**Kick-off: three-seat ride on a six-axis robot arm**

Our customer runs rides in leisure parks, and installs and services them with its own crew. It wants a machine that carries three seated riders through a film or VR scene, upside down included. It will take 40 a year. Control cabinet, headsets and film come from others.

**Motion**
- Payload at the tool flange is 500 kg, gondola and riders together. Riders weigh up to 100 kg each.
- The flange reaches at least 2.8 m from the swing axis, and the arm can face every direction around it.
- Every axis turns at 65°/s or faster.
- The flange face follows ISO 9409-1-200, because other gondolas will be exchanged on it.

**Safety**
- Gondola and restraints bear the riders at 2 g, any way up.
- If the power fails, the seats stop and stay where they are.
- Restraints follow EN 13814: no single lock failure or power loss may free a rider, and only the operator opens them.

**Site**
- Parks provide bonded M16 sleeves in concrete, with 50 mm of thread. Each may be pulled with 10 kN, and they must be at least 120 mm apart.
- The footprint on the floor fits a 2.0 m circle. A stage deck covers the anchoring, with 200 mm of room above the concrete.
- Supply is 400 V three-phase, 13.5 kW.
- Pavilions are open-sided, so expect blown rain and grit.
- The gondola is at most 1,850 mm wide, to pass the gates. The whole machine weighs at most 3,500 kg, for one trailer.
- Two mechanics with hand tools and a small hoist must be able to change any motor on site.

**Cost**
Aim for €120,000 a machine, without the cabinet.

**Maker**
We have CNC turning and milling up to gantry size, sheet metal, welding, coating and assembly. Regular suppliers cover castings, forgings, gears, heat treatment, plastics, rubber, hydraulics and electronics.

## Design

## What three riders ask of each joint

**1. Loads.** Three riders take 300 kg of the 500, which leaves 200 kg for the gondola. I estimate it at 180 kg. The common centre lies about 0.57 m beyond the wrist centre.

**2. Arm lengths.** The shoulder stands 500 mm off the swing axis. The link arm is 1,300 mm, the forearm 1,025 mm with a 55 mm rise, and the flange 290 mm further on. Stretched out, that makes 3,116 mm.

**3. Drives.** The cost aim settles on two motor types for six axes: 48 N m and 22 N m at stall, both 3,000 rpm. Swing and shoulder share one reducer size. Continuous torque is stall torque × ratio × 0.85, or the reducer's rating where that is less. The shoulder's ratio is 260, since 225 would give 48 × 225 × 0.85 = 9.2 kN m where leaning back asks 10. Its amplifier caps the peak at 28.5 kN m.

| Axis | Needed at rest, kN m | Continuous / peak, kN m | Speed, °/s |
|---|---|---|---|
| Swing | none, only acceleration | 8.1 / 25 | 90 |
| Shoulder | after balancing, 8.2 with the link arm level and 10 leaning back | 10.6 / 28.5 | 69 |
| Elbow | 8.7 | 9.7 / 25 | 75 |
| Roll | 2.9 | 3.4 / 8.5 | 90 |
| Bend | 2.9 | 3.4 / 8.5 | 83 |
| Spin | about 0.7 (one outer rider, and the gondola's own offset) | 1.7 / 4.2 | 130 |

At the elbow, 500 × 9.81 × 1.6 m gives 7.8 kN m. The wrist adds about 1.9, and the rear motors and counterweight take back 1.0. The spin reducer's bearings see 500 × 2 × 9.81 × 0.36 m = 3.5 kN m of tilt at 2 g, against a rating of 4.0.

## Holding the level arm up

**4. Gas and oil beside the shoulder.** The level arm with its riders asks about 25.1 kN m. Without balancing, the motor would need 25,100 / (260 × 0.85) = 114 N m, more than twice what it has. A coil spring with the same force curve gains 17 kN in 327 mm, so it needs 1.5 m of compression to reach 79 kN. The space from tail to lug is about 1.1 m at its longest.

A 90 mm cylinder with a 45 mm rod and two nitrogen vessels does fit. At 166 bar it pulls 4,771 mm² × 16.6 MPa = 79 kN. With the link arm level it takes off 16.9 kN m.

**5. A second shoulder brake.** If the oil is lost, the motor's own brake holds only 65 × 260 = 16.9 kN m. A 160 N m brake between motor and reducer holds 41.6 kN m. A pressure switch stops the ride below 120 bar.

## Keeping the wrist light

**6. Motors behind the elbow.** Three 19 kg motors in the wrist would add about 0.8 kN m to the elbow and use up most of its margin. They sit at the rear of the forearm and drive through concentric shafts, spiral mitre gears and toothed belts. Belts run in pairs, and either one of a pair bears the peak pull alone.

## A whole turn, with stops

**7. Dragged swing stop.** Facing every direction takes more than one fixed dog allows. The swing turns ±185°, so its dog drags a ring along until the ring's ear meets a pad.

**8. Crush pads.** At full speed the swing carries about 12 kJ. Reusable shock absorbers would cost more for a blow that should never come. The stops of swing, shoulder and elbow are 25 mm mild steel, drilled into cells that fold and are then renewed.

## Ten kilonewtons a sleeve

**9. A spreading floor frame.** I reckon with up to 98 kN m of overturning: 85 for a shoulder ratio of 225, times 260 / 225. Twelve anchors on the foot's own 790 mm circle would be pulled with 98 / (6 × 0.395) = 41 kN each. Sixteen beams on a 25 mm plate lead the load out to 32 bolts, and the worst then sees up to 9.5 kN. Beams, plates and bolt heads end 173 mm above the concrete.

## Three seats and their locks

**10. Gondola frame.** A 540 mm pitch and 40 mm square members give 3 × 540 + 40 = 1,660 mm. The two inner uprights carry everything to the flange. Face down on the hoops at 2 g they see an estimated 128 MPa as solid bar. As 3 mm tube they would see 128 × 10,667 / 5,099 = 268 MPa, too much beside welds that are loaded every ride. The outer uprights are tube with a 575 mm solid core.

**11. Shoulder hoops.** A 100 kg rider at 2 g turns a hoop with up to 1,245 N m. Two 38 × 5 mm legs of 3.8 cm³ each see 164 MPa in S355.

**12. Two locks a hoop.** A hydraulic strut locks at any angle and carries 14 kN of its 20. A sprung bolt carries 1,245 / 0.080 = 16 kN. Both stay locked without current. A five-point harness backs up the hoop.

**13. No cable through the wrist.** Roll and spin turn ±350°. A safety radio unit with its own battery works the locks, and a lost link stops the ride with the hoops shut.

**14. Cables to the motors.** They loop inside a drum round the swing axis, then run in a clamped 48 mm conduit over shoulder and elbow. The elbow motor's and wrist motors' cables cross the forearm in a guide tube, clear of the drive shafts.

## How it is made, at 40 a year

- **Base, column, link arm, swivel housing:** ductile iron, sand cast. One pattern replaces many welded joints. It asks for about 2° of draft, cores and 4 mm of stock on machined faces.
- **Arm housing, wrist body, wrist covers:** sand-cast A356, to save weight beyond the elbow.
- **Neck:** turned from 6061-T6, since it is round and full of bearing seats.
- **Gears:** 16MnCr5, cut, case hardened, and ground in the bore or on the journal. Mitre gears are lapped in pairs.
- **Shafts:** 42CrMo4, turned, with ground journals where they run in bearings.
- **Counterbalance:** welded S355 cylinder with a honed bore; gland and piston turned from ductile iron; chromed 42CrMo4 rod.
- **Gondola and hoops:** S355 tube and bar, sawn or bent; laser-cut lugs; welded in jigs and powder coated.
- **Drum, connector panel, crush pads:** laser-cut S235; the drum is rolled and the panel bent.
- **Seat shells:** ABS, vacuum formed over one plug, because 120 a year don't pay for an injection mould. The shape must draw off the plug.
- **Strap guides:** PA12, sintered without tools. Cushions and hoop pads are moulded foam.
- **Conduit saddles:** cut and drilled acetal.
- **Floor frame:** S355 plate and flat bar, laser cut or sawn, then welded.
- **Pulleys and bearing cartridges:** turned C45.
- **Counterweight:** flame-cut S235 plate.
- **Bought:** motors, reducers, bearings, seals, belts, vessels, struts, lock bolts, harnesses, radio unit, connectors.

## Order of assembly and service

1. Weld the floor frame and anchor it.
2. Join column, swing reducer and base; bolt them down.
3. Fit the swing motor, then the shoulder reducer, second brake and motor.
4. Fit the link arm, then the forearm with its elbow reducer, then the elbow motor.
5. Build up neck, roll reducer, wrist body, swivel, bend reducer, shafts and belts; close the covers.
6. Fit the wrist motors. A hatch lets a hand guide each shaft into its joint. Then fit the counterweight.
7. Lay the cables, close the clamps and the drum.
8. Pin and charge the counterbalance.
9. Bolt on the gondola, then struts, seats, harnesses and hoops.

Four screws free each motor. Pulleys are a light fit with puller threads, so belts come off once a wrist cover is open.

## Check against the brief

- **Payload 500 kg:** to be tested. By estimate the drives bear it continuously at rest, as long as the counterbalance's gas stays cool. The tightest pose has the forearm level and the link arm upright or leaning back, where the shoulder needs up to 10 kN m and gives 48 × 260 × 0.85 = 10.6. That is only 6% over an estimated need, so the holding torque is to be measured in this pose with 500 kg on the flange and the counterbalance's gas warm. Gas 20 °C warmer adds 65 kN × 0.182 m × 20 / 293 = 0.8 kN m when leaning fully back, and 10.8 is more than the drive gives. So the gas charge, or how far the arm may lean back, has to be worked out afresh before release. The gondola is to be weighed. Full-speed duty is to be tested, since the motors then give little more than half their stall torque continuously.
- **Reach 2.8 m:** met, 3,116 mm.
- **Every direction:** met, 370° of swing.
- **65°/s:** met; the slowest is the shoulder at 18,000 / 260 = 69°/s.
- **ISO 9409-1-200:** met on bolt circle (200 mm) and pilot (125 mm). Other gondolas must suit its eleven M12 threads and 12 mm dowel.
- **2 g on gondola and restraints:** to be tested; highest estimate 164 MPa. From seated to inverted, the stress at the inner runners' welds ranges over 72 MPa; their fatigue life is still to be calculated.
- **Holding on power loss:** missed. Every axis has a brake, still to be tested, but all axes except the shoulder rely on one each, so a single failed brake could let the seats move. Before release these five each need a second spring brake that can hold alone, between motor and gearing, so that it also holds while the motor is off; its room, weight and price have to be worked out. The model doesn't have these five brakes.
- **Restraints:** two locks a hoop, shut without current; only the operator opens hoops, by radio or key, and buckles, by key; to be tested to EN 13814.
- **Sleeves:** thread and spacing met, with 43 mm of the 50 used and 130 mm between bolts, where 120 is the least. The pull is to be checked: by estimate it is up to 9.5 kN of the 10 allowed. Before release the 98 kN m must be worked out afresh for a stop at full stretch with both shoulder brakes in.
- **Footprint and deck:** met, 1,790 mm of 2,000 and 173 mm of 200. The lowest plug is centred 201 mm above the concrete, so the deck needs a cable opening there.
- **Supply 13.5 kW:** to be tested. The motors add up to 36 kW, so the ride programme must be limited.
- **Rain and grit:** seals, paint and covers are provided; to be tested.
- **Gondola width:** met, 1,660 mm of 1,850.
- **Mass 3,500 kg:** met by estimate as drawn, 3,075 kg. Five more brakes, at the shoulder's 26 kg each, would make 3,205; the machine is to be weighed with them.
- **Service on site:** provided for; to be tried. Elbow and wrist must be propped before their motors come off, since their brakes sit inside the motors.
- **€120,000:** not costed; the parts list has yet to be priced, with the five further brakes. Two motor types, a shared reducer size and drilled crush pads serve it.

Weak spots:
- Leaning fully back with the forearm level, the counterbalance pulls too hard. The shoulder then needs about 10 kN m of the 10.6 it can give continuously, and too much once the gas is warm, until charge or lean is changed.
- At full stretch the shoulder drive reaches about 1.8 g.
- With the gondola on, some combinations of angles would collide, so the controller must monitor all six. Roll, bend and spin have no mechanical end stops. The resolver board sends the angles on two channels. Each has its own monitor in the cabinet, and either one cuts the drives and drops the brakes before riders touch arm or floor. The cabinet comes from others, so I lay this down in its specification; both monitors are to be tested before release.
- After a blow on a stop, the pad is renewed and the castings are inspected.

design.py (build123d, millimetres) builds the pieces and their assembly, and ends with product, the parts list, where each made piece names the folder of its shop programs. Its other words: bodies: what moves as one, the first standing still; joins: how the copies of a body hold; joints: a tree, each at 0 in the pose drawn; stops: copies that meet at the end of a range; loops: pins that close a linkage; couples: gears, screws, belts and cables; followers: pushed along until they touch; order: each copy with the way it comes from, and how far; show: about six seconds of the product at work; stands: false if it is held, hung or bolted down; mounted: what a wall, door or bench holds; pushed: stays until it is moved on; carries: the load of its use; yearly: how many are made in a year; spec: the ratings, loads, sizes and flows of such a product; drives: what moves each axis; tools: tool points with their payload; harnesses: wires and cables with their ends, holds and runs, cut to length. Part 1 of 6:

FILE: design.py
"""Three-seat ride: a 500 kg six-axis arm on a floor frame, with a tubular gondola on its flange.

Links are drawn as seen from the side: X forward, Y up, Z toward the near side."""
import functools
import math
from bisect import bisect
from collections import namedtuple
from itertools import accumulate

from build123d import *


SUB = Mode.SUBTRACT
FORWARD, BACKWARD = Rot(0, 90, 0) * Rot(0, 0, 90), Rot(0, -90, 0) * Rot(0, 0, 90)
UP, DOWN, FAR = Rot(-90, 0, 0), Rot(90, 0, 0), Rot(180, 0, 0)
Holes = namedtuple("Holes", "places d depth kind", defaults=["drill"])  # mouths; kind: drill, tap, fine (tapped at the fine pitch) or ream
Reducer = namedtuple("Reducer", "spigot_d spigot_l flange_d flange_t body_d body_top out_d out_top case_holes case_m out_holes out_m input_d dowels", defaults=[()])
Motor = namedtuple("Motor", "size length pilot pcd m shaft_d shaft_l key socket_d socket_side")
Cells = namedtuple("Cells", "d along across")  # staggered holes and their pitches
Key = namedtuple("Key", "w h length depth rise square", defaults=[False])  # depth in the shaft, rise in the hub; round or square ends
Circlip = namedtuple("Circlip", "bore t groove_d groove_w back lug shim_bore sink")  # DIN 472: radial widths of its back and lugs; the bearing lies by sink under the bore's mouth
Cover = namedtuple("Cover", "rear radius fork bay cheek height seat")  # a side of the wrist: outline, inner face, bay's floor, joint face; the cover's height and screw seats
Stage = namedtuple("Stage", "cover bearing seal keys top hub teeth belt belts width idler_x m")  # a cross shaft in its cartridge, with pulleys, belts and tensioner


def circle_of(count, pcd, start=0.0):
    return [Rot(0, 0, start + k * 360 / count) * Pos(pcd / 2, 0) for k in range(count)]


def clusters(middles, count, pcd, pitch):
    return [Rot(0, 0, middle + (k - (count - 1) / 2) * pitch) * Pos(pcd / 2, 0) for middle in middles for k in range(count)]


def cell_rows(radius, count, cells, middle=0):
    return clusters([middle], count, 2 * radius, math.degrees(cells.along / radius))


def on(frame, places, z=0.0):
    """The places in that frame, each lifted by z along its own axis."""
    return [frame * place * Pos(0, 0, z) for place in places]


HERE = Location()

SHOULDER_X, SHOULDER_Y, LINK_L, FOREARM_RISE, FOREARM_L, FLANGE_X = 500, 1045, 1300, 55, 1025, 290
A2_POSE, A3_POSE, A5_POSE = -109, 127.5, 13
DRAFT, FACE_DRAFT, STOCK, LEAD, TIGHT, SHRINK, SLIP, PLAY = 2, 1.2, 4, 0.8, 0.012, 0.02, 0.03, 0.06
PITCH = {3: 0.5, 4: 0.7, 5: 0.8, 6: 1, 8: 1.25, 10: 1.5, 12: 1.75, 16: 2, 20: 2.5, 30: 2}
FINE_PITCH = {10: 1, 16: 1.5, 24: 1.5}
CLEAR = {3: 3.4, 4: 4.5, 5: 5.5, 6: 6.6, 8: 9, 10: 11, 12: 13.5, 16: 17.5, 20: 22}
KEY, LONG_KEY, WIDE_KEY = Key(6, 6, 22, 3.5, 2.8), Key(8, 7, 32, 4, 3.3), Key(10, 8, 45, 5, 3.3)  # DIN 6885-1
PULLEY_KEY = KEY._replace(length=28)
FLAT_KEY, ROLL_KEY = Key(10, 6, 22, 3.7, 2.4, True), Key(16, 7, 22, 4.7, 2.4, True)  # DIN 6885-3, for hollow shafts
CORD, CORD_DEPTH, CORD_GROOVE, FACE_RING, LIP = 3, 2.5, 4, 120, 0.5  # O-rings are squeezed 17% and fill 71% of their grooves; how far a seal's lip presses
DOWEL, STOP_DOWEL = (12, 30), (20, 50)

# Cycloidal reducers and servo motors
HUB_POCKETS = (42, 162, 282)
MAIN = Reducer(440, 40, 520, 40, 440, 100, 380, 160, circle_of(16, 480, 11.25), 16, clusters(HUB_POCKETS, 5, 320, 13) + clusters(HUB_POCKETS, 4, 252, 16), 16, 60)
ELBOW = Reducer(350, 30, 420, 30, 360, 110, 340, 155, circle_of(24, 390, 7.5), 12, circle_of(30, 305), 12, 56)
# Against a peak of 8.5 kN m, friction alone passes 11.4 kN m at the roll's output, 12.5 at the bend's and 14 at the bend's case
ROLL = Reducer(224, 55, 280, 27, 230, 48, 220, 75, circle_of(20, 256, 9), 10, clusters((0, 180), 5, 190, 19), 16, 60, [Pos(0, 95)])
BEND = Reducer(236, 43, 284, 20, 236, 62, 210, 82, circle_of(16, 260, 11.25), 12, circle_of(16, 160, 11.25), 12, 44, [Pos(94, 0)])
SPIN = Reducer(196, 35, 240, 18, 196, 33, 180, 55, circle_of(16, 218, 11.25), 10, circle_of(12, 148, 15), 10, 30)
BIG = Motor(192, 350, 180, 215, 12, 38, 80, WIDE_KEY._replace(length=63), 40, 34)  # IEC flange FF215, M40 power socket
SMALL = Motor(150, 225, 130, 165, 10, 24, 50, LONG_KEY, 26, 22)  # IEC flange FF165, M23 power socket
MOTOR_FLANGE_T, SOCKET_BACK, SOCKET_H, HUB_SCREW_SINK, SHAFT_COLLAR, END_PLAY = 14, 45, 22, 15, 6, 3
SHAFT_SOCKET = (SHAFT_COLLAR + END_PLAY, BIG.shaft_l + END_PLAY)  # mouth and floor of the sleeve on a main motor's shaft
# A second brake, between the shoulder's motor and its reducer, holds 41.6 kN m at the joint: the level arm and its riders ask 25.1 kN m
# if the counterbalance has lost its oil. It falls in after the motor's own
BRAKE_D, BRAKE_L, BRAKE_ROOM, BRAKE_SCREWS = 242, 144, (190, -70, -24), circle_of(4, BIG.pcd)
BRAKE_SOCKET = Rot(0, 0, 22) * Pos(0, BRAKE_D / 2 + 16, -BRAKE_L / 2) * UP

# Floor frame: sixteen beams welded on a plate lead the overturning moment out to 32 bolts, which go into the site's bonded M16 sleeves,
# 130 apart at least; 98 kN m pulls the worst with 9.5 kN. The middle pair of each plate's six screws ends in the beams
FLOOR_T, FLOOR_R, BEAM_COUNT, BEAM_START = 25, 560, 8, 24
BEAM_W, BEAM_H, BEAM_YS, BEAM_FROM, BEAM_TO, BEAM_BEVEL = 40, 120, (-65, 65), 535, 880, 35  # under the stage; the bevel lets the drum out
ANCHOR_W, ANCHOR_T, ANCHOR_FROM, ANCHOR_L = 200, 12, 580, 200
ANCHOR_DEPTH = ANCHOR_L - ANCHOR_T - BEAM_H - FLOOR_T
ANCHOR_BOLTS, PLATE_SCREWS = ([Pos(x, y) for x in xs for y in BEAM_YS] for xs in ((610, 850), (790,)))
BEAMS = [Rot(0, 0, BEAM_START + k * 360 / BEAM_COUNT) for k in range(BEAM_COUNT)]

# Base and drum
FOOT_R, FOOT_T, PEDESTAL_R, PEDESTAL_WALL, DECK_Z, DECK_T, DECK_LIP, DECK_HOLE, DECK_RELIEF = 485, 40, 258, 30, 330, 45, 10, 150, 200
DRUM_R, DRUM_T, DRUM_FROM, DRUM_TO, DRUM_ARC, RIM_TOP = 460, 3, 95, 533, 119.8, 122
FOOT_BOLTS = circle_of(12, 790, 1)
PANEL_TURN = Rot(0, 0, 136)
DRUM_SHELLS, DRUM_ANGLES, DRUM_SCREW_Z = (0, 120, 240), (-52.5, -22.5, 22.5, 52.5), 109
DRUM_SCREWS = [PANEL_TURN * Rot(0, 0, shell + a) * Pos(DRUM_R, 0, DRUM_SCREW_Z) * Rot(0, 90, 0) for shell in DRUM_SHELLS for a in DRUM_ANGLES]
WINDOW_ARC, WINDOW_FROM, WINDOW_TO = 28, 145, 325
PANEL_R, PANEL_W, PANEL_H, PANEL_FOOT, PANEL_T, PANEL_BEND = 416, 156, 282, 50, 5, 6
PANEL = PANEL_TURN * Pos(PANEL_R, 0, FOOT_T)
PANEL_SCREWS = [Pos(-34, y) for y in (-60, 60)]
# Of six modules a housing, the main axes fill five with three 10 mm2 contacts each and one with their brakes; the wrist, three with four 4 mm2 contacts and one
*POWER_INLETS, DATA_INLET = (Pos(0, 0, z) * FORWARD for z in (136, 203, 258))
INLET_W, INLET_H, DATA_INLET_D = 107, 34, 24  # bulkhead housing size 24B; M23 flange socket
INLET_SCREWS, DATA_SCREWS = [Pos(x, y) for x in (-65, 65) for y in (-16, 16)], circle_of(4, 40, 45)
BASE_EARTH = Rot(0, 0, 122) * Pos(335, 0, FOOT_T)

# End stops meet 3 degrees past each range. They are soft steel, drilled into cells that fold by up to 45% of their length and are then renewed.
# They stop the arm from full speed
BUFFER_W, BUFFER_T, DOG_GAP, CELL_COVER_T = 44, 25, 3, 1
CELLS, SWING_CELLS = Cells(11, 12.5, 14.5), Cells(10, 11.5, 13.3)
ELBOW_CELLS = CELLS._replace(d=10.5)
# The swing passes half a turn each way, so its dog drags a ring along until the ring's ear meets a pad
DRAG_R, DRAG_TRAVEL, DRAG_EAR, TRACK_R, TRACK_W, SWING_PAD_ARC, CATCH = 205, 23, 22, 227.5, 40, 74, (22, 56)
DRAG_BORE, SWING_PAD_ROWS = MAIN.out_d + 0.5, 25
TRACK_AT = Pos(0, 0, DECK_Z + DECK_LIP) * Rot(0, 0, 180)
DECK_TOP, CATCH_AT = DECK_Z + DECK_LIP + BUFFER_T, Pos(233.5, 0, BUFFER_T)
SWING_PADS = [TRACK_AT * Rot(0, 0, s * (DRAG_TRAVEL + (DRAG_EAR + SWING_PAD_ARC) / 2)) * side for s, side in ((-1, HERE), (1, Pos(0, 0, BUFFER_T) * FAR))]
SWING_PAD_SCREWS = [TRACK_AT * Rot(0, 0, s * (DRAG_TRAVEL + (DRAG_EAR + SWING_PAD_ARC) / 2)) * cell_rows(TRACK_R, SWING_PAD_ROWS, SWING_CELLS)[end] for s, end in ((-1, 0), (1, -1))]
SWING_DOG_X, SWING_DOG, DOG_STEM, DOG_EAR = 242, (40, 140, 80), 60, 35
# Mastering: each axis has two drilled marks that line up, at A2 = -10 and at 0 on the others. They tell the motor's turn; its resolver gives the rest
MARK_D, MARK_DEPTH, MASTER_LUG, MASTER_A2 = 4, 4, 40, -10

# Column
SKIRT_R, SKIRT_Y, SKIRT_T, SWING_SEAT_Y, SWING_BOSS_R, SWING_MOTOR_Y = 500, 545, 22, DECK_Z + MAIN.out_top, 274, 680
TRUNK_Z, TRUNK_WALL, WELL_Z, MOTOR_PAD = 150, 20, 114, 210
TRUNK = [(-235, 500), (455, 500), (490, 700, 90), (690, 850, 60), (600, 1200, 60), (300, 1215, 60), (-80, 895, 200), (-560, 900, 60), (-570, 785, 60)]
HOUSING_R, HOUSING_NEAR, HOUSING_FAR, HOUSING_MOUTH, SHOULDER_SEAT_Z = 310, 160, -155, 530, 90
# The iron is EN-GJS-500-7. The counterbalance's boss runs through the tail as a tube, so that both walls carry its 79 kN, with 130 MPa at its root
TAIL_X, TAIL_Y, TAIL_Z, TAIL_D, TAIL_PIN_D, TAIL_PIN_DEPTH = -490, 828, 285, 160, 60, 110
WALL_RIB, SKIRT_PADS = ((-385, 775), 10, (-165, 700), 10), ((-190, 130), (215, 130))  # ends and radii; middle and width
SHOULDER_AT, TAIL_AT = Pos(SHOULDER_X, SHOULDER_Y), Pos(TAIL_X, TAIL_Y)
BUFFER_R, BUFFER_MIDDLE, BUFFER_ARC, BUFFER_CELL_ARC, BUFFER_ROWS = 287, -69, 96, 38.5, 15
BUFFER_SCREWS, BUFFER_DOWELS = (clusters([BUFFER_MIDDLE], 2, 2 * BUFFER_R, pitch) for pitch in (15, 5))
BUFFER_AT = SHOULDER_AT * Pos(0, 0, HOUSING_NEAR)
# A cast lip round the buffer keeps its ends in the dogs' track while they fold
BUFFER_LIP_R, BUFFER_LIP_W, BUFFER_LIP_ARC = 318, 36, BUFFER_ARC + 4  # at the parting
STOP_DOWEL_PLAY = 0.3  # the screws hold the buffer, and a blow slides it onto its dowels
BOARD_W, BOARD_H, BOARD_T, BOARD_LIFT, BOX_W, BOX_H, BOX_DEPTH, BOX_WALL = 200, 120, 1.6, 8, 236, 134, 34, 3
BOX_ROOM, BOX_MOUTH = (BOARD_W + 6, BOX_H - 2 * BOX_WALL, 5), (BOARD_W - 14, 22)
BOX_AT = Pos(-170, 815, HOUSING_FAR) * Rot(0, 180, 0)
BOARD_SCREWS = [Pos(x, y) for x in (-95, 95) for y in (-53, 53)] + [Pos(0, -34), Pos(0, 53)]
BOARD_PLUGS, PLUG_PEGS = [23 * (k - 3.5) for k in range(8)], (-3.85, 3.85)  # six resolvers, the controller, the pressure switch
DATA_NETS, PRESSURE_NETS = ["+12V", "GND", "A_TX+", "A_TX-", "RX+", "RX-", "B_TX+", "B_TX-", "SCREEN"], ["OIL_A", "GND", "OIL_B", "GND"]
BOX_SCREWS = [Pos(x, y) for x in (-110, 110) for y in (-53, 53)]
CLIPS, CLIP_H, CLIP_EYE, SENSOR_CABLE_D = [Pos(-380, 845) * side * Pos(0, 0, TRUNK_Z) for side in (HERE, FAR)], 8, Pos(9, 0, 4) * UP, 4.8
RISER_AT, RISER_D, RISER_BORE = UP * Rot(0, 0, 100) * Pos(385, 0), 70, 55  # the harness comes up through the skirt, where a bush grips its conduit
SKIRT_TOP, SKIRT_UNDER = SKIRT_Y + SKIRT_T, SKIRT_Y

# Conduit clamps: Z is up from the foot, X along the conduit
CONDUIT_D, SWING_CONDUIT_D, CLAMP_W, CLAMP_FOOT, CLAMP_EAR, CLAMP_R, CLAMP_LOW, CLAMP_TALL, CLAMP_PAD = 48, 55, 25, 104, 12, 36, 48, 85, (46, 122)
CLAMP_SCREWS = [Pos(0, y) for y in (-43, 43)]
SKIRT_CLAMPS = [UP * Rot(0, 0, a) * Pos(436, 0, SKIRT_TOP) * Rot(0, 0, 90) for a in (143, 266)]
LOOP_R = 370
LOOP_TOP_CLAMP = UP * Rot(0, 0, 135) * Pos(LOOP_R, 0, SKIRT_UNDER) * Rot(0, 0, 90) * FAR
LOOP_FOOT_CLAMP = Rot(0, 0, 196) * Pos(LOOP_R, 0, FOOT_T) * Rot(0, 0, 90)

# Link arm: Z from its face at the shoulder
LINK_Z, LINK_MID, LINK_WALL = 200, 90, 24
LINK_ROWS = [(0, -215, 222, 14, 262, (3, 4)), (200, -222, 250, 12, 264, (3, 4)), (450, -205, 238, 18, 262, (3, 4)), (750, -172, 214, 32, 254, (3, 4)),
             (1000, -146, 186, 46, 246, (3, 4)), (1150, -142, 184, 56, 240, (3, 4)), (1300, -150, 186, 62, 236, (3, 4))]
HUB_R, HUB_SEAT, HUB_TOP, POCKET_Z, POCKET_R, POCKET_W, POCKET_ARC, HUB_RELIEF = 235, 50, 108, 95, 143, 72, 52, 190
RING_R, RING_FACE, RING_SEAT, RING_FLOOR, RING_TOP, DISH_D, RING_RELIEF, RING_BOSS = 208, 50, 90, 125, 155, 340, 250, 206
LUG_X, LUG_Y, LUG_R, LUG_FROM, LUG_TOP, SLOT_TOP, LUG_PIN_D = -55, 225, 68, 48, 210, 168, 45
RING_LUG, RING_LUG_SIZE = Rot(0, 0, 72) * Pos(RING_R - 12, 0), (36, 116, 12)
LUG_AT, RING_AT = Pos(LUG_X, LUG_Y), Pos(LINK_L, 0)
LUG_HEAD_D, LUG_HEAD_T, LUG_SCREWS = 84, 8, circle_of(2, 66)
SHOULDER_DOGS, ELBOW_STOP_R, ELBOW_DOG = [Rot(0, 0, a) * Pos(280, 0) for a in (10, 102)], 253, (56, 190, 20)  # the last: width, middle, arc
MASTER_FINGER = Rot(0, 0, MASTER_LUG + MASTER_A2) * Pos(322, 0)
LINK_TOP = 264
LINK_PADS, LINK_PLAQUE = [Pos(x, 70, LINK_TOP) for x in (520, 620)], (385, 55, 115, 240)
LINK_CLAMP, LINK_EARTH = (Pos(x, 20, HUB_TOP - 3) for x in (205, 70))

# Arm housing: origin on the forearm's axis, over the elbow
ARM_ROWS = [(-385, -272, 272, -122, 122, 5), (-250, -280, 280, -122, 122, 5), (-100, -268, 258, -122, 122, 5), (50, -240, 212, -122, 122, 4.5),
            (180, -186, 172, -126, 126, 3.5), (300, -148, 150, -134, 134, 2.4), (405, -141, 141, -141, 141, 2)]
ARM_WALL, ARM_SIDE, ARM_FRONT, ARM_MOUTH, BARREL_R = 16, 135, 430, 218, 218
ELBOW_AT = Pos(0, -FOREARM_RISE)
FAN, CARDAN_X, CARDAN_Y, SHAFT_SPAN, FACET_STEP = 7, 380, 80, 740, 86
SHAFT_LINES = [Pos(CARDAN_X, s * CARDAN_Y) * Rot(0, 0, -s * FAN) * FORWARD for s in (-1, 1, 0)]  # roll, bend, spin
MOTOR_SEATS = [line * Pos(0, 0, -SHAFT_SPAN) * Rot(0, 0, turn) for line, turn in zip(SHAFT_LINES, (90, -90, 180))]
GUIDE_AT, GUIDE_D, GUIDE_WALL, GUIDE_Z = Pos(305, 44.5), 55, 2, 146
ELBOW_STOPS, ELBOW_WEB = ((0, 180), (64, 0)), (54, 120, 12)  # place and turn
ELBOW_BUFFERS = [ELBOW_AT * Rot(0, 0, a) * Pos(ELBOW_STOP_R, 0, ARM_SIDE) * Rot(0, 0, turn) for a, turn in ELBOW_STOPS]
ELBOW_PAD_L, ELBOW_PAD_Y, ELBOW_LUG = 66, 26, (62, 42)  # each pad lies against a cast lug
ELBOW_PAD_ROWS = [Pos(0, k * ELBOW_CELLS.along) for k in range(-2, 3)]
HATCH_AT, HATCH_D, HAND_HOLE, HATCH_T, HATCH_SCREWS = Pos(245, -62) * FAR, 136, 100, 3, circle_of(4, 120, 45)  # the hand's way to the universal joints
POST_W, POST_H, POST_SINK, POST_SLANT, POST_SCREWS = 40, 270, 90, 60, [Pos(0, y) for y in (-22, 22)]
POST_AT, POST_CLAMP = Pos(240, 56, ARM_SIDE), Pos(0, 0, POST_H) * Rot(0, POST_SLANT, 0) * Pos(8, 0)
WEIGHT_T = 55
WEIGHT = [(-170, -170, 30), (-170, 170, 30), (-450, 278, 200), (-745, 318, 25), (-850, 0, 700), (-795, -335, 25), (-450, -290, 200)]
WEIGHT_SCREWS = [Pos(x, y) for x in (-300, -210) for y in (-120, 120)]
WEIGHT_WINDOW = (-400, 0, 180, 110)  # the middle motor's conduit passes clear of its edges
WEIGHT_FIXINGS = [Pos(-780, 110), Pos(-790, -195), Pos(-755, -300)]
WEIGHT_CLAMP = Pos(-205, 30, -ARM_SIDE - WEIGHT_T) * FAR
# DIN 3015-1 clamps hold the outer motors' conduits off the counterweight's edges
BRANCH_D, BRANCH_CLAMP, BRANCH_SCREWS, BRANCH_ALONG = 23, (30, 50, 18), [Pos(0, y) for y in (-16.5, 16.5)], 218
BRANCH_CLAMPS = [Pos(x0, y0, -ARM_SIDE - WEIGHT_T / 2) * Rot(0, 0, math.degrees(math.atan2(y0 - y1, x0 - x1))) * Pos(-BRANCH_ALONG, 0) * side * Rot(0, 0, 90)
                 for (x0, y0, _), (x1, y1, _), side in ((WEIGHT[0], WEIGHT[-1], DOWN), (WEIGHT[1], WEIGHT[2], UP))]

# Wrist drive
NECK_D, NECK_BORE, NECK_STEP_X, NECK_REAR, NECK_WALL_X, ROLL_SEAT_X = 290, 31, 535, 422, 466, 585
SPUR_M, PINION_Z, WHEEL_Z, SPUR_W, BACKLASH, BEND_GEAR_X, ROLL_GEAR_X = 2, 27, 53, 22, 0.12, 472, 502
BEND_HUB, ROLL_HUB = BEND_GEAR_X - NECK_WALL_X, 4
MITRE_M, MITRE_Z, MITRE_TOE, MITRE_FROM, MITRE_BACK, MITRE_SPIRAL = 4, 18, 0.725, 30, 55, 30  # a right and a left hand are lapped as a pair
MITRE_LEAD = round(math.pi * MITRE_M * MITRE_Z * (1 + MITRE_TOE) / math.sqrt(2) / math.tan(math.radians(MITRE_SPIRAL)))
JOURNAL, TUBE_JOURNAL, TUBE_D, TUBE_BORE, CORE_SHAFT_D, ROLL_JOURNAL = 20, 35, 38, 24, 22, 55
B6004, B6007, B6204, B6907, B6016 = (20, 42, 12), (35, 62, 14), (20, 47, 14), (35, 55, 10), (80, 125, 22)
PINION_SEAL, CORE_SEAL, ANNULUS_SEAL, TUBE_SEAL, SWIVEL_SEAL = (20, 35, 7), (22, 35, 7), (22, 28, 4), (38, 48, 4), (80, 115, 10)
SEAL_LAND, LAND_MARGIN = 0.1, 3  # the lips run on lands that are plunge ground so far under the bar's diameter, within h11 and free of lead
# Spiral teeth push or pull by the sense of the torque: a circlip holds the bend tube's front bearing and one the spin shaft's rear bearing,
# each over a shim that is chosen to leave the shaft 0.05 of end float
CIRCLIPS = {"Tube": Circlip(B6907[1], 2, 58, 2.15, 5, 6.8, 45, 8), "Spin shaft": Circlip(B6004[1], 1.75, 44.5, 1.85, 4.1, 5.9, 30, 7)}
(TUBE_CLIP, SPIN_CLIP), TUBE_COLLAR_D = CIRCLIPS.values(), 70
# Journals k5 and seats M6 take 17 to 19 um of a ball bearing's clearance, which is C4, 20 um at least. Gears are shrunk on and keyed
BEND_GEAR_BORE, ROLL_GEAR_BORE = TUBE_JOURNAL - SHRINK, ROLL_JOURNAL - PLAY
CARDAN_D, CARDAN_L, CARDAN_BORE_L, COUPLING_L, DRIVE_SHAFT_D, CARDAN_PLAY = 36, 42, 26, 88, 25, 1
COUPLING_D, COUPLING_SETS, MITRE_HUB, MITRE_SET = 44, (20, 68), 52, 47
NEAR_COVER, FAR_COVER = Cover(717, 110, 92, 112, 140, 38, 12), Cover(690, 162, 106, 138, 176, 96, 67)
# Bend and spin each have a matched pair of belts; at peak torque the pair pulls 1.8 or 0.9 kN, which either belt bears alone
BEND_STAGE = Stage(FAR_COVER, B6007, (40, 55, 7), (FLAT_KEY, WIDE_KEY), 202, 2, 40, 824, 2, 20, 867, 10)
SPIN_STAGE = Stage(NEAR_COVER, B6004, (25, 35, 7), (KEY, PULLEY_KEY), 128, 2, 32, 720, 2, 12, 900, 10)
STAGES = (BEND_STAGE, SPIN_STAGE)
BELT_PITCH, BELT_T, PULLEY_FLANGE, PULLEY_MARGIN, PULLEY_RIM = 8, 2.6, 2, 2, 9
GROOVE_D, GROOVE_DEPTH, GROOVE_FLARE, GROOVE_TIP = 5.3, 3.6, 8, 0.9  # HTD 8M, ISO 13050
BELT_SLACK, IDLER_D, IDLER_THROW, IDLER_POST = 2, 70, 7, 28  # the belts go on slack; a toothed idler inside them takes that up, and never bends them backward
BEND_CROSS_X, SPIN_CROSS_X = (FOREARM_L - (stage.belt - BELT_SLACK - stage.teeth * BELT_PITCH) / 2 for stage in STAGES)
CARTRIDGE_D, CARTRIDGE_FLANGE, CARTRIDGE_FLANGE_T, CARTRIDGE_RING = 80, 112, 10, 10
CARTRIDGE_SPIGOT, CARTRIDGE_SEAT = CARTRIDGE_D - SLIP, CARTRIDGE_D
# The third cartridge is the swivel's trunnion: cooled, it goes into the fork and the support bearing, which it holds by its shoulder; 25 kN press the fork with 14 MPa
TRUNNION_SEAT, TRUNNION_FIT, TRUNNION_FLANGE, TRUNNION_SCREWS, JACKING_HOLES = 92, 92.05, 132, circle_of(6, 114, 30), circle_of(2, 114, 60)
SHIM_T, GEAR_SHIM_T = 1, 0.5  # chosen to measure: a shim behind each mitre gear sets its mounting distance, one under each cartridge the backlash
CARTRIDGES = [Pos(BEND_CROSS_X, 0) * FAR, Pos(SPIN_CROSS_X, 0), Pos(FOREARM_L, 0)]
CARTRIDGE_SCREWS = circle_of(4, 98, 45)
KEEPER_T, ROLLER_SEAT = 2, 17

# Wrist body, covers and swivel housing
WRIST_X, WRIST_PILOT, WRIST_WALL_X, WRIST_R, WRIST_SPOT = ROLL_SEAT_X + ROLL.out_top, 5, 700, 127, 31
COVER_T, COVER_RIM, COVER_HALF, COVER_CORNER, COVER_NOTCH, COVER_PLAQUE = 7, 18, 100, 55, 12, (945, 160, 45)
OIL_PLUGS = [Pos(872, 0, z) * FORWARD for z in (-36, 36)]
SWIVEL_R, SWIVEL_Z, SWIVEL_BORE, SPIN_SEAT_X, SPIN_CORED = 118, 88, 72, 215, 140
SWIVEL_SEAT_Z = BEND.out_top - BEND.flange_t - FAR_COVER.bay
FLANGE_D, FLANGE_PILOT, FLANGE_BORE, FLANGE_LIP, FLANGE_SINK = 250, 125, 100, 4, 11  # ISO 9409-1-200
FLANGE_HOLES = circle_of(12, 200)  # the first takes the dowel

# Counterbalance: origin on the tail pin, X along the rod. Oil lies on the rod's side, at 130 bar with the link arm upright
# and 166 bar at the end of its 327 mm stroke; with the link arm level it takes 16.9 kN m off the shoulder's drive.
# Under 120 bar a pressure switch stops the ride; at 210 bar, 100 kN on the rod, a safety valve opens.
ROD_PLANE = LINK_Z + (HUB_TOP + SLOT_TOP) / 2
EYE_R, EYE_W, EYE_NECK, CAP_TO, BARREL_D, BARREL_BORE, HEAD_FROM, HEAD_TO, PORT_X = 72, 90, 105, 130, 105, 90, 540, 615, 570
ROD_D, ROD_THREAD, ROD_EYE_R, ROD_EYE_W, ROD_EYE_NECK, ROD_L, PISTON_L, GLAND_T, GLAND_L = 45, 30, 46, 50, 90, 492, 40, 20, 32
VESSEL_D, VESSEL_L, VESSEL_Y, VESSEL_Z, HEAD_HALF, HEAD_TOP, HEAD_WING = 150, 470, 145, 78, 76, 185, 112
ROD_STUDS, ROD_LAND, ROD_LAND_L, PISTON_NUT = [(-17, -56), (ROD_L + 5, ROD_L + 36)], 36, 12, (46, 15)
GLAND_BORE, RELIEF_FROM, SEAL_RAMP = 92, 556, 4  # the bore is wider from the ports on, so the piston's seal passes them untouched
GUARD, GUARD_W, GUARD_T, GUARD_R = [(HEAD_TOP, 603), (210, 603), (250, 535), (250, 81), (40, 81)], 30, 6, 25  # corners of the strap over the vessels
GLAND_SCREWS, GLAND_NOSE, WELD_BEVEL = circle_of(6, 128, 30), (76, 66), 3
BREATHER_AT = Pos(-BARREL_D / 2, 0, CAP_TO + 14) * BACKWARD  # vents the room behind the piston

# Gondola: origin at the wrist centre
# Three riders at 2 g put 58 MPa into the two solid uprights that carry it; face down on their hoops, 128 MPa into these and 107 into the outer ones.
# From seated to inverted the range is 69 MPa at the solid inner knees and 72 at their runners, both bevelled, welded through and ground flush
TUBE, TUBE_WALL, LIGHT_WALL, TUBE_R, BRACE, SEAT_PITCH, ADAPTER_T, ADAPTER_SINK, ADAPTER_SPOT = 40, 3, 2, 5, 30, 540, 25, 15, 26
HEAVY_WALL = 5
BACK_X, TOP_Y, KNEE_Y, KNEE_L, RUNNER_L, RUNNER_RISE, BRACE_Y = FLANGE_X + ADAPTER_T + TUBE / 2, 765, -142, 226, 470, 4, 232
KNEE = Pos(BACK_X, KNEE_Y) * Rot(0, 0, -45)
RUNNER = KNEE * Pos(KNEE_L, 0) * Rot(0, 0, 45 + RUNNER_RISE)
RAIL_YS, PAN_RAILS = (TOP_Y - TUBE / 2, 450, 240, 65, -110), (170, 420)
RAILS = [Pos(BACK_X, y) for y in RAIL_YS] + [KNEE * Pos(110, 0)] + [RUNNER * Pos(s, 0) for s in PAN_RAILS]
FRAME_ZS, SEAT_ZS = [SEAT_PITCH * (1.5 - k) for k in range(4)], [SEAT_PITCH * (1 - k) for k in range(3)]
ADAPTER_BOLTS = [Pos(y, s * SEAT_PITCH / 2) for s in (-1, 1) for y in (-75, 10, 120, 200)]
FRAME_EYE, FRAME_EYE_R, FRAME_EYE_D = Pos(BACK_X - TUBE / 2, 375), 18, 20  # lifting eyes behind the outer uprights
SIGN_W, SIGN_FROM, SIGN_TO, SIGN_T, SIGN_CUT = 1620, 722, 950, 4, (150, 95)
SIGN_SCREWS = [Pos(RAIL_YS[0], z + s * 90) for z in SEAT_ZS for s in (-1, 1)]
SEAT_X, SEAT_R, SHELL_T, FOAM_T, SEAT_FLAT, SEAT_CORE, SEAT_DRAW = 395, 70, 5, 25, 105, 168, 40
SEAT_RIM = [(425, 580), (427, 415, 60), (520, 335, 50), (505, 150, 150), (610, -35, 150), (865, -100, 120), (975, -215)]
SEAT_AT = Pos(500, -200) * Rot(0, 0, SEAT_DRAW)  # the shell's own X is the way it leaves its tool
LAP_SLOT, STRAP_Y, STRAP_Z, STRAP_W, STRAP_T = RUNNER * Pos(PAN_RAILS[0], 165), 310, 44, 46, 2
PAN_BOLTS = [RUNNER * Pos(s, TUBE / 2, z) * UP for s in PAN_RAILS for z in (-90, 90)]
BACK_BOLTS = [Pos(SEAT_X, RAIL_YS[2], z) * FORWARD for z in (-90, 90)]
# The lap belt's ends are sewn into steel end plates, which are bolted to lugs on the belt rail
BELT_Z, BELT_LUG_R, END_PLATE_T, END_SLOT = SEAT_PITCH / 2 - 35, 15, 3, Pos(0, 30)
BELT_BOLTS = [RAILS[6] * Pos(0, 40) * side * Pos(0, 0, BELT_Z) for side in (HERE, Rot(0, 180, 0))]
# The shoulder straps turn over a steel bar between the backrest's welded spacers, and pass the shell in rounded guides
SPACER_W, SPACER_L, STRAP_BAR, STRAP_BAR_D, STRAP_BAR_HALF = 20, SEAT_X - BACK_X - TUBE / 2, Pos(377, 287), 20, 104
GUIDE_T, GUIDE_RIM = 3, 7
SLEEVE_D, SLEEVE_WALL, WASHER_T, INSERT_W, INSERT_L = 16, 2.5, 2.5, TUBE - 2 * TUBE_WALL - 0.2, 575  # bolts clamp through sleeves; the outer uprights are filled to below their braces
WASHERS = {8: (8.4, 16, 1.6), 12: (13, 24, WASHER_T), 16: (17, 30, 3)}  # ISO 7089, 300 HV
ANCHOR_EYES, ANCHOR_EYE_D = [Pos(s * 32, -42) for s in (-1, 1)], 18  # under the front rail; the rear one takes the crotch strap
PILLOW_H, PILLOW_W, PILLOW_SPAN, PILLOW_L, PILLOW_FOOT, PIVOT_Y, HOOP_BUSH = 23, 18, 80, 104, 13, 668, (25, 28, 15)
# Each pillow block is screwed between the ledges of a shoe that is welded on its upright: they take its 15 kN, and the upright has no holes
SHOE_T, SHOE_L, SHOE_LEDGE = 12, 128, 6
PIVOT = Pos(BACK_X + TUBE / 2 + SHOE_T + PILLOW_H, PIVOT_Y)
PILLOW_Z = SEAT_PITCH / 2 - 10
# A 100 kg rider at 2 g turns a hoop with 900 N m by the chest and 1245 N m by its bar. The worse gives 164 MPa in the tubes, which pass
# through the shaft and are welded behind it, where they no longer bend; and 14 kN on the strut or 16 kN on the plunger.
HOOP_D, HOOP_WALL, HOOP_HALF, HOOP_R, HOOP_UPPER, HOOP_LOWER, HOOP_DROP, HOOP_KNEE = 38, 5, 150, 100, 368, 255, 36, 46
HOOP_TIGHT, HOOP_OPEN = -10, 70  # pulled right in, its bar is 175 over the cushion and 200 from the backrest
HOOP_AT = PIVOT * Rot(0, 0, -HOOP_DROP)
HOOP_SHAFT_D, HOOP_SHAFT_WALL, HOOP_SHAFT_HALF, PAD_D, PAD_FROM, PLATE_T = 55, 5, 249, 72, 120, 8
LEVER_L, LEVER_TIP, LEVER_DROP, STRUT_FOOT, STRUT_Z, CLEVIS_W, STRUT_PIN = 105, 16, 48, Pos(378, 285), 228, 40, 12
CLEVIS_ZS = (STRUT_Z - CLEVIS_W / 2, STRUT_Z + CLEVIS_W / 2 - PLATE_T)
# Only the operator frees a hoop: its strut has a solenoid valve and its plunger a solenoid, both locked without current. The plunger senses
# the tongue before its nose and its pin right out; the restraint unit sends both to the cabinet's start and stop circuit
LOCK_R, LOCK_STROKE, LOCK_Z, LOCK_T, LOCK_PIN, LOCK_THREAD, LOCK_L, TONGUE_GAP = 80, 12, -230, 25, 16, 24, 115, 2
LOCK_SLOT, LOCK_END_PLAY = LOCK_PIN + 5, 0.3  # 2.5 a side across the slot for the weldments' scatter; the load bears on its end
LOCK_AT, VALVE_SOCKET = PIVOT * Pos(-LOCK_R, 0, LOCK_Z), Pos(60, 28, -42) * FAR
UNIT_AT, UNIT_SIZE, UNIT_SCREWS = Pos(BACK_X, RAIL_YS[1] + TUBE / 2), (70, 90, 220), [Pos(0, 0, z) * UP for z in (-90, 90)]
UNIT_LOCKS = [Pos(-35, 68, 122), Pos(-35, 102, -25) * UP, Pos(-35, 68, -122) * FAR]  # the mouths of its sockets, seat by seat
UNIT_VALVES = [Pos(-35, 25, 122), Pos(-35, -12, 60) * DOWN, Pos(-35, 25, -122) * FAR]

# Frames of the links in the product
FLOOR = Pos(0, 0, ANCHOR_DEPTH)  # the top of the site's concrete; heights count from the tips of the anchor bolts in it
BASE = FLOOR * Pos(0, 0, FLOOR_T)
COLUMN = BASE * Rot(90, 0, 0)
LINK_PLANE = COLUMN * SHOULDER_AT * Rot(0, 0, -A2_POSE)
LINK = LINK_PLANE * Pos(0, 0, LINK_Z)
ARM = LINK_PLANE * RING_AT * Rot(0, 0, -A3_POSE) * Pos(0, FOREARM_RISE)
HAND = ARM * Pos(FOREARM_L, 0) * Rot(0, 0, -A5_POSE)


def aimed(start, end):
    """The frame at start whose X points to end, and the distance."""
    way = end.position - start.position
    return Pos(start.position) * Rot(0, 0, math.degrees(math.atan2(way.Y, way.X))), way.length


BALANCER_AT, BALANCER_L = aimed(TAIL_AT, SHOULDER_AT * Rot(0, 0, -A2_POSE) * LUG_AT)
BALANCER = COLUMN * BALANCER_AT * Pos(0, 0, ROD_PLANE)
LEVER_AT = PIVOT * Rot(0, 0, -LEVER_DROP)
STRUT_AT, STRUT_L = aimed(STRUT_FOOT, LEVER_AT * Pos(LEVER_L, 0))
STRUT_SHORT, STRUT_LONG = (aimed(STRUT_FOOT, LEVER_AT * Rot(0, 0, a) * Pos(LEVER_L, 0))[1] for a in (HOOP_TIGHT, HOOP_OPEN))
STRUT_STROKE = STRUT_LONG - STRUT_SHORT
BRACE_AT, BRACE_L = aimed(Pos(BACK_X + TUBE / 2, BRACE_Y), RUNNER * Pos(RUNNER_L - 32, TUBE / 2))
BRACE_DROP = -BRACE_AT.orientation.Z


# ---------------------------------------------------------------- sketches and features

def outline(points):
    """A polygon; a third number rounds that corner."""
    with BuildSketch() as sketch:
        corners = [p[:2] for p in points]
        clockwise = sum(a[0] * b[1] - b[0] * a[1] for a, b in zip(corners, corners[1:] + corners[:1])) < 0
        Polygon(*(corners[::-1] if clockwise else corners), align=None)
        for x, y, radius in (p for p in points if len(p) > 2):
            fillet(sketch.vertices().sort_by_distance((x, y, 0))[0], radius)
    return sketch.face()


def disc(d):
    return Face(Wire.make_circle(d / 2))


def oblong(w, h, r=0):
    return outline([(x * w / 2, y * h / 2, r)[:3 if r else 2] for x, y in ((-1, -1), (1, -1), (1, 1), (-1, 1))])


def pear(a, ra, b, rb):
    """Two circles and their common tangents."""
    a, b = Vector(a), Vector(b)
    way = (b - a).normalized()
    spread = math.degrees(math.acos((ra - rb) / (b - a).length))
    left, right = way.rotate(Axis.Z, spread), way.rotate(Axis.Z, -spread)
    return Face(Wire([Edge.make_three_point_arc(a + left * ra, a - way * ra, a + right * ra), Edge.make_line(a + right * ra, b + right * rb),
                      Edge.make_three_point_arc(b + right * rb, b + way * rb, b + left * rb), Edge.make_line(b + left * rb, a + left * ra)]))


def kidney(radius, width, start, arc):
    with BuildSketch() as sketch:
        SlotArc(Edge.make_circle(radius, start_angle=start, end_angle=start + arc), width)
    return sketch.face()


def sector(radius, width, middle, arc, corner=0):
    """A piece of a ring, with radial ends."""
    point = lambda side, end: Vector(radius + side * width / 2, 0).rotate(Axis.Z, middle + end * arc / 2)
    with BuildSketch() as sketch:
        with BuildLine():
            for s in (1, -1):
                ThreePointArc(point(s, -s), point(s, 0), point(s, s))
                Line(point(s, s), point(-s, s))
        make_face()
        if corner:
            fillet(sketch.vertices(), corner)
    return sketch.face()


def prism(face, z0, z1):
    return Solid.extrude(Pos(0, 0, z0) * face, (0, 0, z1 - z0))


def rod(d, z0, z1):
    return prism(disc(d), z0, z1)


def sleeve(d, bore, z0, z1):
    return prism(disc(d).make_holes([disc(bore).wire()]), z0, z1)


def drafted(face, z0, z1, mid=0.0, edge=0.0):
    """A cast boss that narrows both ways from the parting at mid; edge rounds its ends."""
    with BuildPart() as part:
        for z in (z0, z1):
            if z != mid:
                start = Pos(0, 0, mid) * face
                extrude(start if start.normal_at().Z * (z - mid) > 0 else -start, abs(z - mid), taper=DRAFT)
        if edge:
            fillet([e for z in (z0, z1) if z != mid for e in part.edges().filter_by_position(Axis.Z, z - 0.5, z + 0.5)], edge)
    return part.solid()


def beyond_face(place, reach):
    """What is kept off a cast face that lies across the parting, to give it draft; the place's X points into the metal."""
    roof = outline([(0, 0), (reach * math.tan(math.radians(FACE_DRAFT)), reach), (-40, reach), (-40, -reach), (reach * math.tan(math.radians(FACE_DRAFT)), -reach)])
    return place * DOWN * prism(roof, -reach, reach)


def revolved(points):
    """A solid about Z from its half section (radius, z)."""
    return Solid.revolve(Plane.XZ * outline(points), 360, Axis.Z)


def turned(outside, inside=(), lead=LEAD):
    """A turned body. outside and inside list z, diameter, z, diameter ... z; every outer corner gets a lead-in."""
    def side(steps, way):
        zs, radii, points = steps[::2], [d / 2 for d in steps[1::2]], []
        for k, r in enumerate(radii):
            before, after = (not 0 <= j < len(radii) or (r - radii[j]) * way > 2.5 * lead for j in (k - 1, k + 1))
            ramp = 2 * (k > 0 and abs(r - radii[k - 1]) < 0.2)
            points += [(r - way * lead, zs[k]), (r, zs[k] + lead)] if before and r else [(r, zs[k] + ramp)]
            points += [(r, zs[k + 1] - lead), (r - way * lead, zs[k + 1])] if after and r else [(r, zs[k + 1])]
        return points
    return revolved(side(outside, 1) + side(inside or (outside[0], 0, outside[-1]), -1)[::-1])


def seat(d, depth, above=10):
    """The room of a bore with its lead-in, mouth at z = 0."""
    return revolved([(0, -depth), (d / 2, -depth), (d / 2, -LEAD), (d / 2 + LEAD, 0), (d / 2 + LEAD, above), (0, above)])


def pitch_of(holes):
    return {"tap": PITCH, "fine": FINE_PITCH}.get(holes.kind, {}).get(holes.d, 0)


def tap_drill(holes):
    """Diameter and depth that are drilled for these holes."""
    return holes.d - pitch_of(holes) - 0.3 * (holes.kind == "ream"), holes.depth + 3 * pitch_of(holes)


def drilled(table):
    """The rooms of a table of holes, with their drill points."""
    rooms = []
    for holes in table:
        d, depth = tap_drill(holes)
        thread = [(d / 2, -holes.depth), (holes.d / 2, -holes.depth)][{"ream": 1, "drill": 2}.get(holes.kind, 0):]
        room = revolved([(0, -depth - 0.3 * d), (d / 2, -depth), *thread, (holes.d / 2, 0.5), (0, 0.5)])
        rooms += [place * room for place in holes.places]
    return rooms


def keyseat(d, z, key=KEY):
    """DIN 6885 seat on the +X side of a shaft; for a square-ended key its round ends lie beyond the key."""
    half = seat_run(key) / 2
    return Pos(d / 2 - key.depth, 0, z) * Rot(0, 90, 0) * prism(pear((-half, 0), key.w / 2, (half, 0), key.w / 2), 0, key.h)


def seat_run(key):
    return key.length - key.w * (not key.square)


def key_in(d, z, key):
    """The key as it lies in that seat."""
    return Pos(d / 2 - key.depth, 0, z) * Rot(0, 90, 0) * prism(oblong(key.length, key.w), 0, key.h) if key.square else keyseat(d, z, key)


def keyway(d, z0, z1, key=KEY):
    return prism(outline([(0, -key.w / 2), (d / 2 + key.rise, -key.w / 2), (d / 2 + key.rise, key.w / 2), (0, key.w / 2)]), z0, z1)


def cord_groove(d, z):
    """For an O-ring on a spigot of that diameter."""
    return sleeve(d + 1, d - 2 * CORD_DEPTH, z - CORD_GROOVE / 2, z + CORD_GROOVE / 2)


def clip_groove(clip, face, way):
    """Diameter, start and width of a circlip's groove: the bearing's face lies at face, and the bore's mouth that way along Z."""
    return clip.groove_d, face + way * (SHIM_T + clip.t - clip.groove_w / 2) - clip.groove_w / 2, clip.groove_w


def seal_land(d, z0, z1):
    """What the wheel takes off a shaft of that diameter."""
    return sleeve(d + 1, d - SEAL_LAND, z0, z1)


def marks(*places):
    return Holes(places, MARK_D, MARK_DEPTH)


def cell_holes(rows, cells, screw=True):
    """Rows of three and two in turn; a pad's screw takes the place of the middle cell at its root."""
    first, *rest = [row * Pos(k * cells.across, 0, BUFFER_T) for n, row in enumerate(rows) for k in ((-0.5, 0.5) if n % 2 else (0, -1, 1))]
    return [Holes([first], CLEAR[6] if screw else cells.d, BUFFER_T + 1), Holes(rest, cells.d, BUFFER_T + 1)]


def notched(face, rows, cells):
    """Half cells close the rows of two."""
    with BuildSketch() as sketch:
        add(face)
        with Locations(*(row * Pos(s * 1.5 * cells.across, 0) for row in rows[1::2] for s in (-1, 1))):
            Circle(cells.d / 2, mode=SUB)
    return sketch.face()


def section_at(x, y0, y1, z0, z1, above, below, mid):
    """A drafted superellipse across X."""
    y, half, edges = (y0 + y1) / 2, (y1 - y0) / 2, []
    for high, power in ((z1 - mid, above), (z0 - mid, below)):
        lean = math.tan(math.radians(DRAFT)) * abs(high)
        turns = [k * math.pi / 400 for k in range(401)]
        rise = [abs(math.sin(t)) ** (2 / power) if 0 < k < 400 else 0 for k, t in enumerate(turns)]
        fine = [Vector(x, y + (half - lean * r) * math.copysign(abs(math.cos(t)) ** (2 / power), math.cos(t)), mid + high * r) for t, r in zip(turns, rise)]
        run = [0, *accumulate((b - a).length for a, b in zip(fine, fine[1:]))]
        spots = [(bisect(run, s := run[-1] * k / 12) - 1, s) for k in range(1, 12)]
        points = [fine[0], *(fine[i] + (fine[i + 1] - fine[i]) * ((s - run[i]) / (run[i + 1] - run[i])) for i, s in spots), fine[-1]]
        ways = [Vector(0, -lean, way * high).normalized() * (run[-1] / 12) for way in (1, -1)]
        edges.append(Edge.make_spline(points, ways, parameters=list(range(13)), scale=False))
    return Wire(edges)


def lofted(rows, wall=0.0, mid=0.0):
    """A smooth body along X through rows (x, y0, y1, z0, z1, fullness); with wall, the room inside it."""
    return Solid.make_loft([section_at(x, y0 + wall, y1 - wall, z0 + wall, z1 - wall, *(n if isinstance(n, tuple) else (n, n)), mid) for x, y0, y1, z0, z1, n in rows])


def half_tooth(module, teeth, radius, spiral=0):
    """Half the angle at that radius of an involute tooth, which has 20 degrees square to its line."""
    pitch_r = module * teeth / 2
    base_r = pitch_r * math.cos(math.atan(math.tan(math.radians(20)) / math.cos(math.radians(spiral))))
    involute = lambda r: math.tan(a := math.acos(base_r / max(r, base_r))) - a
    return (math.pi * module / 2 - BACKLASH) / (2 * pitch_r) + involute(pitch_r) - involute(radius)


def spur_outline(teeth):
    pitch_r = SPUR_M * teeth / 2
    root, tip = pitch_r - 1.25 * SPUR_M, pitch_r + SPUR_M
    radii = [root + (tip - root) * k / 5 for k in range(6)]
    point = lambda r, a: (r * math.cos(a), r * math.sin(a))
    with BuildSketch() as sketch:
        with BuildLine():
            for k in range(teeth):
                middle, step = 2 * math.pi * k / teeth, 2 * math.pi / teeth
                rising, falling = ([point(r, middle + s * half_tooth(SPUR_M, teeth, r)) for r in radii] for s in (-1, 1))
                Spline(*rising)
                ThreePointArc(rising[-1], point(tip, middle), falling[-1])
                Spline(*falling[::-1])
                ThreePointArc(falling[0], point(root, middle + step / 2), point(root, middle + step - half_tooth(SPUR_M, teeth, root)))
        make_face()
    return sketch.face()


def motor_screws(motor):
    return circle_of(4, motor.pcd, 45)


def clamp_pad():
    return prism(oblong(*CLAMP_PAD, 12), 0, 45)


def clamp_holes(places, depth=16):
    return Holes([at for place in places for at in on(place, CLAMP_SCREWS)], 8, depth, "tap")


# ---------------------------------------------------------------- floor frame and base

FLOOR_HOLES = [Holes(on(HERE, FOOT_BOLTS, FLOOR_T), 20, FLOOR_T + 5, "tap"), Holes([at for beam in BEAMS for at in on(beam, ANCHOR_BOLTS, FLOOR_T)], CLEAR[16], FLOOR_T + 1)]
BEAM_HOLES = [Holes(on(Pos(0, -BEAM_YS[0]), ANCHOR_BOLTS[::2], BEAM_H), CLEAR[16], BEAM_H + 1), Holes(on(Pos(0, -BEAM_YS[0]), PLATE_SCREWS[:1], BEAM_H), 16, 32, "tap")]


def floor_outline():
    half = ANCHOR_W / 2
    return outline([(*tuple((beam * Pos(x, y)).position)[:2], 15) for beam in BEAMS for x, y in ((FLOOR_R, -half), (BEAM_TO + 10, -half), (BEAM_TO + 10, half), (FLOOR_R, half))])


def make_floor_plate():  # under the stage
    with BuildPart() as part:
        extrude(floor_outline(), FLOOR_T)
        extrude(disc(2 * PEDESTAL_R), FLOOR_T, mode=SUB)
        add(drilled(FLOOR_HOLES), mode=SUB)
    return part.part


def make_floor_beam():
    lean = BEAM_H / 2 * math.tan(math.radians(BEAM_BEVEL))
    with BuildPart() as part:
        extrude(Plane.XZ * outline([(BEAM_FROM - lean, 0), (BEAM_TO, 0), (BEAM_TO, BEAM_H), (BEAM_FROM + lean, BEAM_H)]), BEAM_W / 2, both=True)
        add(drilled(BEAM_HOLES), mode=SUB)
    return part.part


def make_anchor_plate():
    with BuildPart() as part:
        with BuildSketch():
            with Locations(((ANCHOR_FROM + BEAM_TO) / 2, 0)):
                RectangleRounded(BEAM_TO - ANCHOR_FROM, ANCHOR_W, 4)
            with Locations(*ANCHOR_BOLTS, *PLATE_SCREWS):
                Circle(CLEAR[16] / 2, mode=SUB)
        extrude(amount=ANCHOR_T)
    return part.part


SWING_AT = Pos(0, 0, SWING_SEAT_Y) * FAR  # the swing reducer hangs under the column
FOOT_HOLES = [Holes(on(HERE, FOOT_BOLTS, FOOT_T + STOCK), CLEAR[20], FOOT_T + 3 * STOCK)]

BASE_HOLES = [Holes([at * FAR for at in on(SWING_AT, MAIN.out_holes, MAIN.out_top)], CLEAR[16], DECK_T + 2), Holes(DRUM_SCREWS, 6, 12, "tap"),
              Holes(on(PANEL, PANEL_SCREWS) + [BASE_EARTH], 8, 16, "tap"), clamp_holes([LOOP_FOOT_CLAMP]), Holes(SWING_PAD_SCREWS, 6, 18, "tap")]
BASE_FIXINGS = [Holes(on(HERE, circle_of(8, 596, 20), FOOT_T + STOCK), 12, FOOT_T + 2, "tap")]  # for lifting gear and fixtures
FOOT_TRACK, SOLE_D, DRAG_RECESS = (628, 866), 680, 2 * DRAG_R + 4


@functools.cache
def base_casting():
    inner, lip, top = PEDESTAL_R - PEDESTAL_WALL, DECK_Z + DECK_LIP + STOCK, DECK_TOP + STOCK
    return revolved([(inner + 10, 6, 20), (SOLE_D / 2 - 6, 6), (SOLE_D / 2, -STOCK), (FOOT_R + 4, -STOCK), (FOOT_R, DRUM_FROM - 8, 6), (DRUM_R + 6, DRUM_FROM + STOCK), (DRUM_R + STOCK, RIM_TOP),
                     (DRUM_R - 20, RIM_TOP, 4), (DRUM_R - 23, FOOT_T + STOCK, 3), (PEDESTAL_R + 10, FOOT_T + STOCK, 18), (PEDESTAL_R, top),
                     (DRAG_R - 2, top), (DRAG_R - 3, lip), (MAIN.out_d / 2 - STOCK, lip), (MAIN.out_d / 2 - 5, DECK_Z + STOCK),
                     (DECK_RELIEF / 2, DECK_Z + STOCK), (DECK_RELIEF / 2 - 4, DECK_Z - 8), (DECK_HOLE / 2, DECK_Z - 8), (DECK_HOLE / 2 + 2, DECK_Z - DECK_T + 8), (DECK_RELIEF / 2 - 4, DECK_Z - DECK_T + 8),
                     (DECK_RELIEF / 2, DECK_Z - DECK_T - STOCK), (inner, DECK_Z - DECK_T - STOCK, 12)])


def stop_track():
    """The pocket in which the drag ring's ear runs between its two pads."""
    return sector(TRACK_R - 10, TRACK_W + 21, 0, 2 * (DRAG_TRAVEL + SWING_PAD_ARC) + DRAG_EAR, 7)


def make_base():
    with BuildPart() as part:
        add(base_casting())
        add(rod(3 * FOOT_R, 0, DECK_TOP), mode=Mode.INTERSECT)
        add([TRACK_AT * rod(DRAG_RECESS, 0, BUFFER_T), TRACK_AT * prism(stop_track(), 0, BUFFER_T)], mode=SUB)
        add(Pos(0, 0, DECK_Z + DECK_LIP) * seat(MAIN.out_d, DECK_LIP), mode=SUB)
        add(rod(MAIN.out_d - 20, DECK_Z - DECK_T - 10, DECK_Z - DECK_T), mode=SUB)  # under the screw heads
        add(sleeve(FOOT_TRACK[1], FOOT_TRACK[0], FOOT_T, FOOT_T + 10), mode=SUB)
        add(sleeve(2 * FOOT_R, 2 * DRUM_R, DRUM_FROM, RIM_TOP + 1), mode=SUB)  # spigot for the drum
        add(drilled(BASE_FIXINGS + FOOT_HOLES + BASE_HOLES), mode=SUB)
    return part.part


def make_drag_ring(bore=DRAG_BORE):
    with BuildPart() as part:
        with BuildSketch():
            Circle(DRAG_R)
            add(sector(TRACK_R - 4, TRACK_W + 6, 0, DRAG_EAR, 2))
            Circle(bore / 2, mode=SUB)
        extrude(amount=BUFFER_T)
    return part.part


def make_ring_catch():
    with BuildPart() as part:
        extrude(oblong(*CATCH, 2), BUFFER_T)
    return part.part


def crush_pad(face, holes):
    with BuildPart() as part:
        add(prism(face, 0, BUFFER_T))
        add(drilled(holes), mode=SUB)
    return part.part


SWING_ROWS = cell_rows(TRACK_R, SWING_PAD_ROWS, SWING_CELLS)
SWING_PAD_HOLES = cell_holes(SWING_ROWS, SWING_CELLS)


def swing_pad_outline():
    return notched(sector(TRACK_R, TRACK_W, 0, SWING_PAD_ARC, 7), SWING_ROWS, SWING_CELLS)


def make_swing_pad():
    return crush_pad(swing_pad_outline(), SWING_PAD_HOLES)


DOG_SCREWS = [MAIN.case_holes[0], MAIN.case_holes[-1]]
DOG_HOLES = [Holes(on(HERE, DOG_SCREWS, DOG_EAR), CLEAR[16], DOG_EAR + 1)]


def make_swing_dog():
    width, length, height = SWING_DOG
    with BuildPart() as part:
        extrude(Pos(SWING_DOG_X, 0) * oblong(width, length), DOG_EAR)
        extrude(Pos(SWING_DOG_X, 0) * oblong(width, DOG_STEM), height)
        add(drilled(DOG_HOLES), mode=SUB)
    return part.part
